**Hand-over after a visit to a builder of desktop 3D printers and benchtop instruments**

They need a miniature linear guide: a rail with one carriage that runs along it, carrying print heads and probes of up to 4 kg. They want a second source that drops into their present machines. Drive, brake and end stops are theirs.

**Volume and price:** 100,000 sets a year, works cost below €7 a set.

**Fits their machine (fixed):**
- Steel bed with six M3 threads in line at 20 mm pitch and 145 mm of room lengthwise. They use M3 x 8 cap screws, class 12.9, at 1.9 N m, with heads below the rail's top.
- A 1.5 mm high shoulder on the bed locates the rail's side.
- Rail 9 mm wide and 6.5 mm high. Carriage 20 mm wide, its top 10 mm above the bed within 0.04 mm, because guides run in pairs.
- Table on four M3 threads, 15 mm across by 10 mm along, 3 mm deep. A lip on the table reaches 2.5 mm down the carriage's side.

**Performance:**
- Stroke at least 90 mm with the carriage wholly on the rail.
- Carriage below 20 g.
- 100 N on the table for 10,000 km, at up to 2 m/s. Push force at that load at most 1 N.
- Up-and-down play at most 0.01 mm.
- A transport drop of 50 g with the 4 kg head: 2,000 N at the table face, down, up or sideways, without lasting damage.

**Surroundings and service:** up to 80 °C, with plastic dust and fibres falling from above. It must take fresh grease without dismantling. The carriage must come off the rail and go back on without losing parts.

**Our shop:** a mid-sized linear-motion maker with presses, plastic and rubber moulding, CNC turning and milling, heat treatment, grinding, wire forming and assembly. Regular suppliers cover drawn sections, castings, sintered parts, coatings and catalogue parts.

# The design

**What the drop and the duty ask**

1. **Load cases.** The drop gives 4 kg x 50 x 9.81 = 1,960 N, so I use 2,000 N. Sideways is worst, for the carriage body as for the bearing contacts, because the force acts well above them and adds roll. The 100 N of daily work is small, so there wear, drag and dirt matter more than strength.

**Rolling for 90 mm in a 20 g carriage**

2. **Balls, not a plain slide.** A plain slide with a friction coefficient of 0.1 needs 10 N at 100 N load, against the 1 N allowed. Balls at about 0.005 need 0.5 N and leave the rest for seals.

3. **Balls that go round, not a caged row.** A cage moves half the stroke relative to the carriage, so a 90 mm stroke needs over 45 mm of raceway. A steel body of this section weighs about 0.7 g per mm, so that is over 30 g. With endless rows the body can be short. I take 18.5 mm, about 13 g. A 28 mm body would carry more, but weighs about 20 g before any balls are in it.

4. **Two rows of 2 mm balls, not four of 1 mm.** Four small rows would bear at best about the same load: four times the balls, each good for a quarter. They also need four loops and twice the grooves to grind, and the €7 decides against them. Two rows can take every direction if each groove is a Gothic arch, two arcs of 1.04 mm radius that touch the ball at 45 degrees. The rows lie 9.7 mm apart, 4.5 mm above the rail's foot.

5. **23 balls a loop.** The loop has room for 47.1 mm of balls and 23 take 46 mm, so the gap stays below one ball. About nine lie in each raceway. Its last 2 mm at each end falls away by 0.02 mm, so a ball takes up load by degrees. That leaves seven fully loaded: 2,000 / (14 x sin 45°) = 202 N each.

**Fitting a ball loop into a 5 mm leg**

6. **The leg is full.** From channel to outer side there is 0.86 mm of raceway, 0.97 wall, the 2.3 mm return bore and 0.87 wall.

7. **The loop slopes down by 12 degrees.** The table's M3 holes end 5.5 mm above the bed. A level return bore would reach 5.65 mm and break into them. Tilted, it passes 0.5 mm below.

8. **The web over the rail is 2.9 mm thick.** In the sideways case the roll puts 2,000 x 5.5 / 9.7 = 1,130 N on each row, on top of the 2,000 N that one row takes. That row pushes its leg outward with 3,130 N, 3.75 mm below the web's middle; half the table's force, 1,000 N, acts 1.75 mm above it. The moment beside that leg is 3,130 x 3.75 + 1,000 x 1.75 = 13,500 N mm, and the bending stress 6 x 13,500 / (18.5 x 2.9²) = 520 MPa. The pull along the web adds 40 MPa, and the end threads some 6%. The tough core of case-hardening steel, which yields at about 700 MPa, should bear that.

**Turning the balls round**

9. **End cap and turn plate.** A closed U-shaped tunnel can't be moulded in one piece with a straight pull. The cap therefore holds the outer wall and a separate turn plate the inner one. The turn has a 1.6 mm radius in a 2.4 mm way. A scoop on the cap reaches into the rail's groove and lifts the balls out.

**Keeping the balls when the rail is gone**

10. **A retaining wire.** The ball centres lie 0.15 mm outside the body's legs, so the grooves alone can't hold them. A 0.3 mm spring wire along each row leaves a gap of 1.57 mm to the groove's lip, too small for a 2 mm ball. On the rail it runs in a 0.7 mm slot without touching. The price is a wall of only 0.35 mm between slot and screw counterbore.

**Dust from above, grease from the end**

11. **Wipers.** A thin rubber lip presses 0.06 mm onto the rail's top, sides and grooves at each end. A steel plate under the rubber takes the screw heads, since rubber would creep and lose the clamping. A central hole leads grease through the cap to both ball turns. I leave out a bottom seal: the dust falls from above, and a seal adds drag.

**The rail's length**

12. **130 mm.** Five pitches of 20 mm and 15 mm at each end give 101.1 mm of stroke with the 28.9 mm carriage. Counterbores of 6 x 3.5 mm sink the 3 mm heads by 0.5 mm.

**Making 100,000 sets**

- **Rail**, 100Cr6: drawn profile, sawn, drilled, induction-hardened in the grooves, then ground. Drawing asks for one section all along, and saves milling grooves from solid. With 0.2 mm of grinding stock, the thin wall is 0.55 mm at the quench.
- **Carriage body**, 20MnCr5: cut from a drawn U profile, drilled, tapped, carburised round the raceways and ground. The top has two raised strips, so less is ground. The threads stay soft.
- **End cap and turn plate**, PA6-GF30: injection moulded. One shot gives the cap its scoops, pegs, wire seats and oil ways. All must draw along the rail.
- **Wiper plate**, DC01 strip, 0.3 mm: stamped, then phosphated for the rubber's bond.
- **Wiper**, NBR: pressed and cured onto its plate.
- **Retaining wire**, stainless 301: bent from coil, in one plane.
- **Transfer rail**, POM: moulded, 40 mm long and hollow underneath. It has the steel rail's outer section, grooves and wire slots, but 0.05 mm smaller all round, so that the carriage slips on without load. The 0.2 mm lead-ins on the steel rail's ends take up the step.
- **Bought:** 46 balls of one grade, and four M1.6 x 6 pan head screws with locking patch.

**Order of assembly**

1. Gauge rail and body and choose the ball grade.
2. Lay greased balls in each cap's turns and press the turn plate in over them.
3. Press one cap onto the body by its pegs, fill both return bores, and press on the second cap.
4. Lay in each loaded row through the channel and clip in its wire.
5. Feed in the rail, straight. Check height, play and running.
6. Slide on the wipers and tighten the four screws.
7. Pack the guide with its transfer rail.

**Check against the brief**

- **Cost below €7:** not costed. Two rows, drawn profiles and the one-shot cap serve it.
- **Rail on the bed:** met. 130 mm long in 145, six holes at 20 mm, heads sunk 0.5 mm.
- **Carriage and table:** met. 20 mm wide, M3 threads 3 mm deep at 15 x 10 mm. The underside clears the 1.5 mm shoulder by 0.5 mm. The caps stand 0.2 mm back from the body's sides, so the table's lip meets only ground steel.
- **Height 10 mm within 0.04:** to be tested. Grinding and ball grade set it.
- **Stroke 90 mm:** met, 101.1 mm.
- **Carriage below 20 g:** met, 16 g.
- **Play 0.01 mm:** to be tested. The ball grade aims at 0.004 mm.
- **Push force 1 N:** to be tested. I estimate 0.5 N from the load and 0.3 N from wipers and grease.
- **10,000 km and 2 m/s:** to be tested. The estimated dynamic rating is 1.86 kN, against 100 N.
- **2,000 N down and up:** to be tested. The estimated static rating is 2.55 kN. Even if one bed screw took the whole pull, its preload is 1.9 / (0.2 x 0.003) = 3,170 N.
- **2,000 N sideways at the table face:** missed. The force acts 5.5 mm above the balls and adds 11 N m of roll. By the same static rating, the raceways begin to dent at about 1.2 kN. It also asks 2,000 x 10 / 4.2 = 4,760 N of the bed screws, so at least two must share it, which is doubtful when the carriage stands over one. The head needs a transport block that keeps the sideways force on a guide below 600 N, half of that 1.2 kN because the rating is an estimate: will the builder fit one and prove it in a drop? A single bed screw would then do, at 600 x 10 / 4.2 = 1,430 N.
- **80 °C:** to be tested on caps and wipers.
- **Dust:** to be tested. The underside is open.
- **Grease without dismantling:** met, through the 1 mm port.
- **Carriage off and on:** to be tested. The wires hold the balls if the rail goes in straight. Fed in crooked, it can bend a wire and spill balls. Each set therefore has a plastic transfer rail in its box, which is butted against the steel one on a flat surface to keep the carriage straight. Its 40 mm hold the whole 28.9 mm carriage while that is off; it adds to the cost. The steel rail must come off the bed for this, as the 15 mm to spare there can't take the 28.9 mm carriage.

Nothing on the guide stops or brakes the carriage. It runs off either end, and down a slope under the weight of its load. The builder's end stops and brake must be in place before a head goes on the table.

The model that follows shows the guide alone, without the loose transfer rail or the builder's transport block. The guide can't be released until the builder has agreed to fit the transport block, the cost is shown to be below €7 and all the tests above are passed.

design.py (build123d, millimetres) builds the pieces and their assembly, and ends with product, the parts list, where each made piece names the folder of its shop programs. Its other words: bodies: what moves as one, the first standing still; joins: how the copies of a body hold; joints: a tree, each at 0 in the pose drawn; flexible: thin and springy; order: each copy with the way it comes from, and how far; show: about six seconds of the product at work; stands: false if it is held, hung or bolted down; mounted: what a wall, door or bench holds; comes_out: pulls right out; part_of: the larger machine; carries: the load of its use; yearly: how many are made in a year; spec: the ratings, loads, sizes and flows of such a product.

FILE: design.py
"""Miniature linear ball guide, size 9, with one short carriage. The rail runs along Y."""
from math import asin, cos, degrees, pi, radians, sin, tan

from build123d import *


# Rail: standard mini rail 9, for M3 cap screws. It has no end stops: the host machine limits the travel.
rail_w, rail_h, rail_l = 9, 6.5, 130
hole_d, cbore_d, cbore_depth, hole_pitch = 3.5, 6, 3.5, 20
hole_count = 6
edge = 0.3  # chamfer on the long edges of rail and body
mouth = 0.2  # chamfer at holes, tips and the rail's ends
slot_w, slot_x = 0.7, 3.35  # slot that clears the retaining wire, and its floor
foot_line_x = 2.7  # vee line along the foot, toward the datum side

# Ball circuits
ball_d, balls_per_row = 2, 23
ball_x, ball_z = 4.85, 4.5  # centres of the loaded balls
play = 0.004  # the carriage's, up and down; set by the grade of ball
arch_r, contact_angle = 0.52 * ball_d, 45  # Gothic arch
run_in_l, run_in_depth = 2, 0.02  # the body's raceways fall away toward both ends, so that a ball takes up its load by degrees
bore_d, path_d, turn_r = 2.3, 2.4, 1.6  # return bore, and the way through a turn
turn_lead = 0.2  # straight between the body and a turn
turn_tilt = 12  # the circuit slopes down, so that the return bore passes under the M3 threads
turn_dx, turn_dz = turn_r * cos(radians(turn_tilt)), turn_r * sin(radians(turn_tilt))
turn_x, turn_z = ball_x + turn_dx, ball_z - turn_dz
return_x, return_z = turn_x + turn_dx, turn_z - turn_dz

# Carriage body: standard mini block 9, four M3 threads
body_w, body_l, top_z, under_z = 20, 18.5, 10, 2
mount_d, mount_pitch, mount_depth, mount_across, mount_along = 3, 0.5, 3, 15, 10
mount_tap_depth = mount_depth + 1.5 * mount_pitch  # the full thread and the tap's lead
mount_hole_depth = mount_tap_depth + 1.5 * mount_pitch
band_w, band_depth = 10, 0.3  # unground, between the mounting strips
leg_x, roof_z, roof_r = 5, 6.8, 0.5  # channel over the rail
datum_z, datum_depth = 6, 0.2  # vee line that marks the datum side
entry_d = 2.5  # countersinks where the balls enter and leave the body

# End screws: JCIS 10-70 No. 0 pan head, type 3, tightened to 0.03 N m
screw_d, screw_pitch, screw_l = 1.6, 0.35, 6
head_d, head_h, cross_l, cross_w = 2.8, 0.8, 1.8, 0.4
screw_x, screw_z = 5.2, 8.2
screw_tap_depth, screw_hole_depth, drill_angle = 2.6, 3.2, 140
cap_hole_d, wiper_hole_d = 2, 1.8  # oil passes round the screws in the cap

# End cap and turn plate
cap_w, cap_t, cap_corner, draft = 19.6, 3.8, 0.7, 0.5
cap_top, cap_under = top_z - band_depth, under_z
cap_gap, cap_roof_r = 0.2, 0.6  # round the rail
pocket_xs, pocket_l, pocket_w, pocket_depth = (2.4, 7.9), 2, 1.2, 1.3  # pockets under the wiper
scoop_r, scoop_start = 0.85, 2.2  # tongue in the rail's groove
nose_w, nose_start = 0.5, 1.4  # its nose lies on the wire in the rail's slot, so that the balls land on the turn's smooth wall
plate_t, plate_under, plate_top = 1, 6.4, 7.6  # its ends lie flush in the cap's sides
guide_r, guide_below, guide_above = 1, 1.4, 2.8  # post that is the inner wall of a turn
plate_grip = 0.02  # a side: the plate is pressed into the cap, which centres it and shuts the oil way
peg_d, peg_l, peg_x, peg_z = 1.3, 1.2, 8, 8.6  # pressed into the body
peg_hole_d, peg_hole_depth = 1.25, 1.5
pip_d, pip_h, pip_x, pip_z = 1.2, 0.4, 8, 6.2  # pips that centre the wiper
pip_hole_d, pip_hole_depth = 1.25, 0.5
port_d, port_z = 1, 8.5  # oil port
duct_w, duct_depth, chamber_h = 1, 1.7, 1.2  # oil way

# Retaining wire
wire_d, wire_x = 0.3, 3.6
knee_r, hook_angle = 1, 60  # each hook reaches this far past its cap's crown
slit_w, slit_depth, slit_draft = 0.6, 2, 3  # its seat in a cap, which runs out through the cap's side
bump_r, bump_x, bump_gap = 0.4, 5.4, 0.26  # two bumps in each seat pinch it
hook_r = cap_t - turn_lead - wire_d / 2
knee_angle = degrees(asin((turn_x - wire_x - knee_r) / (hook_r - knee_r)))
nose_x = wire_x + wire_d / 2
wire_straight = body_l + 2 * turn_lead + 2 * (hook_r - knee_r) * cos(radians(knee_angle))

# Wiper: rubber bonded to a steel plate, which sits on the cap's pips and on which the screw heads bear
wiper_t, wiper_corner = 1.2, 0.9
steel_t, steel_inset = 0.3, 0.2
lip_t, lip_proud = 0.25, 0.2  # a thin lip that slants outward onto the rail
lip_root, lip_relief = 0.8, 0.65  # it stands free from this height, in a recess that reaches this far from the rail
lip_press = 0.06  # its edge is drawn this far into the rail
tongue_gap = 0.1  # its tongues clear the wire slots
seat_d = 3.1  # the screw seats nick the top edge
funnel_d, funnel_mouth_d = 1.2, 2.8
lip_top = wiper_t + lip_proud

carriage_l = body_l + 2 * (cap_t + lip_top)
stroke = rail_l - carriage_l
SIDES = (1, -1)
STANDING, BELOW = (Align.CENTER, Align.MIN), (Align.CENTER, Align.CENTER, Align.MAX)
screw_places = [(side * screw_x, screw_z) for side in SIDES]
peg_places = [(side * peg_x, peg_z) for side in SIDES]
pip_places = [(side * pip_x, pip_z) for side in SIDES]
ball_lines = [(side * ball_x, ball_z) for side in SIDES]
return_lines = [(side * return_x, return_z) for side in SIDES]

# The pieces at the carriage's ends are drawn face up: Y is the height, Z points away from the body.
ends = [Rot(0, 0, turn) * Pos(0, -body_l / 2, 0) * Rot(90, 0, 0) for turn in (0, 180)]
turn_plane = Plane((turn_x, turn_z, turn_lead), x_dir=(turn_dx, -turn_dz, 0), z_dir=(0, 0, 1))  # its Y is the axis of the +X turn


def arch_centres(toward):
    """Centres of a raceway's upper and lower flank. toward: -1 in the rail, 1 in the body."""
    shift = arch_r - ball_d / 2 - play * sin(radians(contact_angle)) / 4
    dx, dz = shift * cos(radians(contact_angle)), shift * sin(radians(contact_angle))
    return [(ball_x - toward * dx, ball_z - side * dz) for side in SIDES]


def raceways(toward, stock=0):
    """The room inside both Gothic arches."""
    upper, lower = arch_centres(toward)
    with BuildSketch() as arches:
        with Locations(upper):
            Circle(arch_r - stock)
        with Locations(lower):
            Circle(arch_r - stock, mode=Mode.INTERSECT)
        mirror(about=Plane.YZ)
    return arches.sketch


def rail_section(stock=0):
    """stock: what is left for grinding on the four sides, the raceways and the slots' floors; half of it on their walls."""
    with BuildSketch() as section:
        with Locations((0, rail_h / 2)):
            Rectangle(rail_w + 2 * stock, rail_h + 2 * stock)
        chamfer(section.vertices(), edge + 2 * stock)
        add(raceways(-1, stock), mode=Mode.SUBTRACT)
        with Locations(*ball_lines):
            SlotOverall(2 * (ball_x - slot_x - stock), slot_w - stock, mode=Mode.SUBTRACT)
        with Locations((foot_line_x, -2 * datum_depth)):
            RegularPolygon(3 * datum_depth, 4, mode=Mode.SUBTRACT)
    return section.sketch


def body_section(stock=0):
    """stock: what is left for grinding on the strips, the sides and the raceways."""
    with BuildSketch() as section:
        with Locations((0, under_z)):
            Rectangle(body_w + 2 * stock, top_z + stock - under_z, align=STANDING)
        chamfer(section.vertices().group_by(Axis.Y)[-1], edge + 2 * stock)
        chamfer(section.vertices().group_by(Axis.Y)[0], edge + stock)
        RectangleRounded(2 * leg_x, 2 * roof_z, roof_r, mode=Mode.SUBTRACT)
        add(raceways(1, stock), mode=Mode.SUBTRACT)
        with Locations((0, top_z - band_depth)):
            Trapezoid(band_w + 4 * band_depth, 2 * band_depth, 135, align=STANDING, mode=Mode.SUBTRACT)
        with Locations((body_w / 2 + datum_depth, datum_z)):
            RegularPolygon(2 * datum_depth, 4, mode=Mode.SUBTRACT)
    return section.sketch


def tapped_hole(d, pitch, thread_depth, depth, point=0):
    """A blind tapped hole down from the origin, with its chamfer. point: the drill's angle, if it has one."""
    core_r, lead_in = (d - pitch) / 2, mouth / 2
    tip = core_r / tan(radians(point / 2)) if point else 0
    with BuildPart() as hole:
        with BuildSketch(Plane.XZ):
            Polygon((0, 0), (0, -depth - tip), (core_r, -depth), (core_r, -thread_depth), (d / 2, -thread_depth),
                    (d / 2, -lead_in), (d / 2 + lead_in, 0), align=None)
        revolve(axis=Axis.Z)
    return hole.part


def make_rail():
    with BuildPart() as rail:
        with BuildSketch(Plane.XZ):
            add(rail_section())
        extrude(amount=rail_l / 2, both=True)
        with BuildSketch(Plane.YZ) as side:  # lead-in at both ends: top and foot, sides, raceways
            Rectangle(rail_l, rail_h, align=STANDING)
            chamfer(side.vertices(), mouth)
        extrude(amount=rail_w, both=True, mode=Mode.INTERSECT)
        with BuildSketch() as plan:
            Rectangle(rail_w, rail_l)
            chamfer(plan.vertices(), mouth)
        extrude(amount=rail_h, mode=Mode.INTERSECT)
        with Locations(*ends), Locations((0, 0, (rail_l - body_l) / 2)), Locations(*ball_lines):
            Cone(0, ball_d / 2 + mouth, ball_d / 2 + mouth, align=BELOW, mode=Mode.SUBTRACT)
        with Locations((0, 0, rail_h)), GridLocations(0, hole_pitch, 1, hole_count):
            CounterBoreHole(hole_d / 2, cbore_d / 2, cbore_depth)
        for face in (rail.faces().sort_by(Axis.Z)[i] for i in (0, -1)):
            chamfer(face.edges().filter_by(GeomType.CIRCLE), mouth)
    return rail.part


def run_ins():
    """What is ground off both raceways below an end face."""
    arch = Pos(0, 0, -run_in_l) * raceways(1).faces().sort_by(Axis.X)[-1]
    with BuildPart() as relief:
        extrude(arch, amount=2 * run_in_l, dir=(run_in_depth, 0, run_in_l))
        mirror(about=Plane.YZ)
    return relief.part


def make_carriage_body():
    mount = tapped_hole(mount_d, mount_pitch, mount_depth, mount_hole_depth)
    end_thread = tapped_hole(screw_d, screw_pitch, screw_tap_depth, screw_hole_depth, drill_angle)
    with BuildPart() as body:
        with BuildSketch(Plane.XZ):
            add(body_section())
            with Locations(*return_lines):
                Circle(bore_d / 2, mode=Mode.SUBTRACT)
        extrude(amount=body_l / 2, both=True)
        with Locations(*ends):
            add(run_ins(), mode=Mode.SUBTRACT)
        with Locations((0, 0, top_z)), GridLocations(mount_across, mount_along, 2, 2):
            add(mount, mode=Mode.SUBTRACT)
        with Locations(*ends):
            with Locations(*screw_places):
                add(end_thread, mode=Mode.SUBTRACT)
            with Locations(*peg_places):
                Cylinder(peg_hole_d / 2, peg_hole_depth, align=BELOW, mode=Mode.SUBTRACT)
            with Locations(*ball_lines, *return_lines):
                Cone(0, entry_d / 2, entry_d / 2, align=BELOW, mode=Mode.SUBTRACT)
    return body.part


def end_outline(corner):
    with BuildSketch() as outline:
        with Locations((0, cap_under)):
            Rectangle(cap_w, cap_top - cap_under, align=STANDING)
        chamfer(outline.vertices().group_by(Axis.Y)[-1], corner)
        chamfer(outline.vertices().group_by(Axis.Y)[0], corner / 2)
    return outline.sketch


def rail_opening():
    with BuildSketch() as opening:
        RectangleRounded(rail_w + 2 * cap_gap, 2 * (rail_h + cap_gap), cap_roof_r)
    return opening.sketch


def ball_turns(core=False):
    """The balls' way through both turns. core: with the room for the guide inside each turn."""
    with BuildPart() as turns:
        with BuildSketch(turn_plane), Locations((turn_r, 0)):
            Circle(path_d / 2)
            if core:
                Rectangle(turn_r, path_d, align=(Align.MAX, Align.CENTER))
        revolve(axis=Axis(turn_plane.origin, turn_plane.y_dir), revolution_arc=-180)
        extrude(turns.faces().filter_by(Plane.XY), amount=turn_lead, dir=(0, 0, -1))
        mirror(about=Plane.YZ)
    return turns.part


def plate_blank(grip=0):
    """The turn plate's bar and the two half-round posts that hang from it. grip: by how much its pocket in the cap is smaller."""
    with BuildPart() as blank:
        with BuildSketch(Plane(turn_plane.origin, turn_plane.x_dir, turn_plane.y_dir).offset(-guide_below)), Locations((0, turn_lead)):
            SlotCenterToCenter(2 * turn_lead, 2 * (guide_r - grip), rotation=90)
        extrude(amount=guide_below + guide_above)
        split(bisect_by=Plane.XY)
        mirror(about=Plane.YZ)
        with BuildSketch(), Locations((0, (plate_under + plate_top) / 2)):
            Rectangle(body_w, plate_top - plate_under - 2 * grip)
        extrude(amount=plate_t - grip)
    return blank.part


def saddles(width):
    """What lies inside the wires' hooks."""
    with BuildPart() as inside:
        with BuildSketch(Plane.XZ.offset(-ball_z)) as plan:
            with Locations((turn_x, turn_lead)):
                Circle(hook_r - wire_d / 2)
            with Locations((nose_x, 0)):
                Rectangle(cap_w / 2, cap_t, align=Align.MIN, mode=Mode.INTERSECT)
            fillet(plan.vertices().sort_by(Axis.Y)[-1], knee_r - wire_d / 2)
        extrude(amount=width / 2, both=True)
        mirror(about=Plane.YZ)
    return inside.part


def wire_seats():
    """A slit across each leg of the cap, over the saddle and between the bumps."""
    with BuildPart() as seats:
        with BuildSketch(Plane.YZ.offset(wire_x)), Locations((ball_z, cap_t)):
            Trapezoid(slit_w, slit_depth, 90 - slit_draft, rotation=180, align=STANDING)
        extrude(amount=cap_w / 2)
        add(saddles(2 * slit_w), mode=Mode.SUBTRACT)
        with Locations((bump_x, ball_z, cap_t)), GridLocations(0, bump_gap + 2 * bump_r, 1, 2):
            Cylinder(bump_r, slit_depth, align=BELOW, mode=Mode.SUBTRACT)
        mirror(about=Plane.YZ)
    return seats.part


def cap_outside():
    """The end cap before its inner face is hollowed: drafted outline, scoops, wire seats, pockets and pips."""
    with BuildPart() as cap:
        with BuildSketch():
            add(end_outline(cap_corner))
            add(rail_opening(), mode=Mode.SUBTRACT)
            with Locations(*ball_lines):
                Circle(scoop_r)
        extrude(amount=cap_t, taper=draft)
        add(saddles(nose_w))
        add(wire_seats(), mode=Mode.SUBTRACT)
        with BuildSketch(Plane.XY.offset(cap_t)), Locations([(side * x, screw_z) for side in SIDES for x in pocket_xs]):
            SlotOverall(pocket_l, pocket_w)
        extrude(amount=-pocket_depth, taper=draft, mode=Mode.SUBTRACT)
        with BuildSketch(Plane.XY.offset(cap_t)), Locations(*pip_places):
            Circle(pip_d / 2)
        extrude(amount=pip_h)
        chamfer(cap.edges().group_by(Axis.Z)[-1], mouth / 2)
    return cap.part


def make_end_cap():
    with BuildPart() as cap:
        add(cap_outside())
        extrude(rail_opening(), amount=nose_start, mode=Mode.SUBTRACT)  # blunt tips of the noses
        with BuildSketch():  # and of the scoops beside them
            add(rail_opening())
            with Locations((0, ball_z)):
                Rectangle(cap_w, nose_w, mode=Mode.SUBTRACT)
        extrude(amount=scoop_start, mode=Mode.SUBTRACT)
        add(ball_turns(core=True), mode=Mode.SUBTRACT)
        add(plate_blank(plate_grip), mode=Mode.SUBTRACT)
        with BuildSketch():  # grease chamber, and ducts past the screws and down the posts to both turns
            with BuildLine():
                Polyline(screw_places[0], (turn_x + guide_above * tan(radians(turn_tilt)), turn_z + guide_above), (turn_x, turn_z))
            trace(line_width=duct_w)
            mirror(about=Plane.YZ)
            with Locations((0, plate_top - plate_grip)):
                Rectangle(2 * screw_x, chamber_h, align=STANDING)
        extrude(amount=duct_depth, mode=Mode.SUBTRACT)
        with Locations(*screw_places):
            Hole(cap_hole_d / 2)
        with Locations((0, port_z)):
            Hole(port_d / 2)
        with BuildSketch(), Locations(*peg_places):
            Circle(peg_d / 2)
        extrude(amount=-peg_l)
        chamfer(cap.edges().group_by(Axis.Z)[0], mouth)
    return cap.part


def make_turn_plate():
    with BuildPart() as plate:
        add(plate_blank())
        add(ball_turns(), mode=Mode.SUBTRACT)
        with BuildSketch():
            add(end_outline(cap_corner))
            add(rail_opening(), mode=Mode.SUBTRACT)
            with Locations(*screw_places):
                Circle(cap_hole_d / 2, mode=Mode.SUBTRACT)
        extrude(amount=cap_t, mode=Mode.INTERSECT)
    return plate.part


def plate_outline():
    """The outline of the steel plate in a wiper."""
    with BuildSketch() as outline:
        add(end_outline(wiper_corner))
        add(rail_opening(), mode=Mode.SUBTRACT)
        offset(amount=-steel_inset)
        fillet(outline.vertices().group_by(Axis.Y)[0], steel_inset)
    return outline.sketch


def make_wiper_plate():
    with BuildPart() as plate:
        with BuildSketch():
            add(plate_outline())
            with Locations(*screw_places):
                Circle(wiper_hole_d / 2, mode=Mode.SUBTRACT)
            with Locations(*pip_places):
                Circle(pip_hole_d / 2, mode=Mode.SUBTRACT)
            with Locations((0, port_z)):
                Circle(funnel_d / 2, mode=Mode.SUBTRACT)
        extrude(amount=steel_t)
    return plate.part


def lip_line(gap, height):
    """The rail's top, sides and raceways, moved out by gap, at this height in the wiper."""
    with BuildSketch(Plane.XY.offset(height)) as line:
        Rectangle(rail_w + 2 * gap, rail_h + gap, align=STANDING)
        chamfer(line.vertices().group_by(Axis.Y)[-1], edge + gap)
        with Locations(*ball_lines):
            Circle(ball_d / 2 - gap, mode=Mode.SUBTRACT)
    return line.sketch


def behind_lip():
    """The wiper's opening, which narrows to the lip's edge."""
    with BuildPart() as opening:
        loft([lip_line(cap_gap, 0), lip_line(cap_gap, lip_root), lip_line(-lip_press, lip_top)], ruled=True)
    return opening.part


def make_wiper():
    with BuildPart() as wiper:
        extrude(end_outline(wiper_corner), amount=wiper_t)
        extrude(plate_outline(), amount=steel_t, mode=Mode.SUBTRACT)
        with BuildSketch(Plane.XY.offset(lip_root)):  # recess round the lip
            RectangleRounded(rail_w + 2 * lip_relief, 2 * (rail_h + lip_relief), lip_relief)
        extrude(amount=wiper_t, mode=Mode.SUBTRACT)
        with Locations(*screw_places):
            Hole(seat_d / 2)
        with Locations((0, port_z, wiper_t)):
            Cone(funnel_d / 2, funnel_mouth_d / 2, wiper_t - steel_t, align=BELOW, mode=Mode.SUBTRACT)
        with BuildSketch(), Locations(*pip_places):
            Circle(pip_hole_d / 2)
        extrude(amount=pip_hole_depth, mode=Mode.SUBTRACT)
        loft([lip_line(cap_gap + lip_t, lip_root), lip_line(lip_t - lip_press, lip_top)])  # lip
        add(behind_lip(), mode=Mode.SUBTRACT)
        with BuildSketch(Plane.XY.offset(lip_top)), Locations([(side * (slot_x + slot_w / 2), ball_z) for side in SIDES]):
            Circle(slot_w / 2 - tongue_gap)  # tongues
        extrude(amount=-lip_t)
        extrude(end_outline(wiper_corner), amount=lip_top, mode=Mode.INTERSECT)
    return wiper.part


def make_retaining_wire():
    """Lies about the middle of its straight, with the hooks toward +X."""
    with BuildPart() as wire:
        with BuildLine() as path:
            straight = Line((0, 0), (0, wire_straight / 2))
            knee = JernArc(straight @ 1, straight % 1, knee_r, knee_angle - 90)
            JernArc(knee @ 1, knee % 1, hook_r, -knee_angle - hook_angle)
        with BuildSketch(Plane.XZ):
            Circle(wire_d / 2)
        sweep(path=path.line)
        mirror(about=Plane.XZ)
    return wire.part


def make_end_screw():
    with BuildPart() as screw:
        Cylinder(head_d / 2, head_h, align=(Align.CENTER, Align.CENTER, Align.MIN))
        fillet(screw.edges().sort_by(Axis.Z)[-1], head_h / 2)
        Cylinder(screw_d / 2, screw_l, align=BELOW)
        chamfer(screw.edges().sort_by(Axis.Z)[0], mouth)
        with BuildSketch(Plane.XZ, Plane.YZ), Locations((0, head_h)):
            Trapezoid(cross_l, cross_l / 2, 55, rotation=180, align=STANDING)
        extrude(amount=cross_w / 2, both=True, mode=Mode.SUBTRACT)
    return screw.part


def make_ball():
    with BuildPart() as ball:
        Sphere(ball_d / 2)
    return ball.part


def ball_places():
    """Centres of the balls in the +X circuit, evenly spaced, from the middle of the raceway."""
    straight = body_l + 2 * turn_lead
    turn = ball_d * pi / (2 * asin(ball_d / 2 / turn_r))  # a turn's room, as a length of straight row
    places = []
    for i in range(balls_per_row):
        half, s = divmod(i * 2 * (straight + turn) / balls_per_row + straight / 2, straight + turn)
        angle, way = max(s - straight, 0) / turn * pi, (-1) ** half
        y = way * (min(s, straight) - straight / 2 + turn_r * sin(angle))
        places.append((turn_x - way * turn_dx * cos(angle), y, turn_z + way * turn_dz * cos(angle)))
    return places


balls = [(side * x, y, z) for side in SIDES for x, y, z in ball_places()]

if __name__ == "__main__":
    cap, plate, steel, wiper = make_end_cap(), make_turn_plate(), make_wiper_plate(), make_wiper()
    wire, screw, ball = make_retaining_wire(), make_end_screw(), make_ball()
    screw_seats = [end * Pos(*place, cap_t + steel_t) for end in ends for place in screw_places]
    assembly = Compound(children=[
        Location() * make_rail(),  # Rail-1
        Location() * make_carriage_body(),  # Carriage body-1
        *[end * plate for end in ends],  # Turn plate
        *[end * cap for end in ends],  # End cap
        *[end * Pos(0, 0, cap_t) * steel for end in ends],  # Wiper plate
        *[end * Pos(0, 0, cap_t) * wiper for end in ends],  # Wiper
        *[seat * screw for seat in screw_seats],  # End screw
        *[Rot(0, 0, turn) * Pos(wire_x, 0, ball_z) * wire for turn in (0, 180)],  # Retaining wire
        *[Pos(place) * ball for place in balls],  # Ball
    ])


def copies(piece, count):
    return [f"{piece}-{i + 1}" for i in range(count)]


def ball_steps(test, **way):
    """One step for each ball whose (x, y) passes the test; those deepest along Y go in first."""
    order = sorted(zip(copies("Ball", len(balls)), balls), key=lambda ball: ball[1][1] * way.get("from", [0, 1])[1])
    return [{"put": [name], **way} for name, (x, y, _) in order if test(x, y)]


def end_group(n, side):
    """A cap is filled with greased balls, and its turn plate is pressed in over them."""
    way = {"from": [0, -side, 0], "travel": 8}
    return {"group": f"end {n}", "steps": [
        {"put": [f"End cap-{n}"]},
        *ball_steps(lambda x, y: side * y > body_l / 2, **way),
        {"put": [f"Turn plate-{n}"], **way}]}


def row_steps(n, side):
    """The loaded row and its wire go in through the channel."""
    path = [[-side * turn_x, 0, 0], [0, 0, -ball_z]]
    return [*ball_steps(lambda x, y: abs(y) <= body_l / 2 and 0 < side * x < turn_x, path=path),
            {"put": [f"Retaining wire-{n}"], "path": path}]


product = {
    "name": "Miniature linear guide, 9 mm rail with short carriage",
    "yearly": 100000,
    "part_of": "linear axis of a 3D printer or instrument",
    "stands": False,
    "mounted": ["Rail-1"],
    "pieces": {
        "Rail": {"folder": "rail", "material": "bearing steel 100Cr6", "finish": "steel"},
        "Carriage body": {"folder": "carriage_body", "material": "case-hardening steel 20MnCr5", "finish": "steel"},
        "Turn plate": {"folder": "turn_plate", "material": "PA6-GF30", "finish": "#30a868 plastic"},
        "End cap": {"folder": "end_cap", "material": "PA6-GF30", "finish": "#30a868 plastic"},
        "Wiper plate": {"folder": "wiper_plate", "material": "steel DC01", "finish": "blackened steel"},  # phosphated
        "Wiper": {"folder": "wiper", "material": "rubber NBR", "finish": "#e03c38 rubber"},
        "Retaining wire": {"folder": "retaining_wire", "material": "stainless spring steel 301", "finish": "stainless steel", "flexible": True},
        "End screw": {"bought": f"pan head screw JCIS 10-70 No. 0 type 3 M{screw_d}x{screw_l}, cross recess, with locking patch",
                      "material": "stainless steel 304", "finish": "stainless steel", "grams": 0.13,
                      "threads": [{"male": True, "d": screw_d, "pitch": screw_pitch, "from": [0, 0, 0], "to": [0, 0, -screw_l]}]},
        "Ball": {"bought": f"BALL {ball_d}"},
    },
    "bodies": {
        "rail": ["Rail-1"],
        "carriage": ["Carriage body-1", *copies("Turn plate", 2), *copies("End cap", 2), *copies("Wiper plate", 2), *copies("Wiper", 2),
                     *copies("End screw", 4), *copies("Retaining wire", 2), *copies("Ball", len(balls))],
    },
    "joins": [*([wire, cap, "snap"] for wire in copies("Retaining wire", 2) for cap in copies("End cap", 2)),
              *([cap, "Carriage body-1", "press"] for cap in copies("End cap", 2)),
              *([f"Turn plate-{n}", f"End cap-{n}", "press"] for n in (1, 2)),
              *([f"Wiper-{n}", f"Wiper plate-{n}", "overmould"] for n in (1, 2))],
    # The range keeps the carriage wholly on the rail; nothing stops it there, and it runs off either end
    "joints": [{"name": "travel", "type": "slide", "on": "rail", "moves": "carriage", "at": [0, 0, ball_z], "axis": [0, 1, 0],
                "range": [-stroke / 2, stroke / 2], "comes_out": True}],
    "order": [
        end_group(1, -1),
        end_group(2, 1),
        # A wiper is moulded onto its plate and comes to the bench as one piece
        *({"group": f"wiper {n}", "steps": [{"put": [f"Wiper plate-{n}"]}, {"put": [f"Wiper-{n}"], "from": [0, side, 0], "travel": 8}]}
          for n, side in ((1, -1), (2, 1))),
        {"put": ["Carriage body-1"]},
        {"put": ["@end 1"], "from": [0, -1, 0], "travel": 8},
        *ball_steps(lambda x, y: abs(y) <= body_l / 2 and abs(x) > turn_x, path=[[0, body_l + ball_d, 0]]),
        {"put": ["@end 2"], "from": [0, 1, 0], "travel": 8},
        *row_steps(1, 1),
        *row_steps(2, -1),
        {"put": ["Rail-1"], "from": [0, 1, 0], "travel": 85},
        {"put": ["@wiper 1"], "from": [0, -1, 0], "travel": 60},
        {"put": ["End screw-1", "End screw-2"], "from": [0, -1, 0], "travel": 10},
        {"put": ["@wiper 2"], "from": [0, 1, 0], "travel": 60},
        {"put": ["End screw-3", "End screw-4"], "from": [0, 1, 0], "travel": 10},
    ],
    "show": [{"move": {"travel": to}, "seconds": seconds} for to, seconds in ((stroke / 2, 1.5), (-stroke / 2, 3), (0, 1.5))],
    "carries": [{"on": ["Carriage body-1"], "newtons": 1860}],  # dynamic rating
    "spec": {
        "size": [body_w, rail_l, top_z],
        "grams": 65,  # 0.38 kg a metre of rail, and a carriage of 16 g
        "mates": [["Rail-1", "mini rail 9"], ["Carriage body-1", "mini block 9"]],
        "work": [{"drive": "travel", "by": "finger", "out": "travel", "travel": stroke}],
        "loads": [{"on": "Carriage body-1", "newtons": 2550, "way": way, "at": [0, 0, top_z]} for way in ([0, 0, -1], [0, 0, 1], [1, 0, 0])],
    },
}
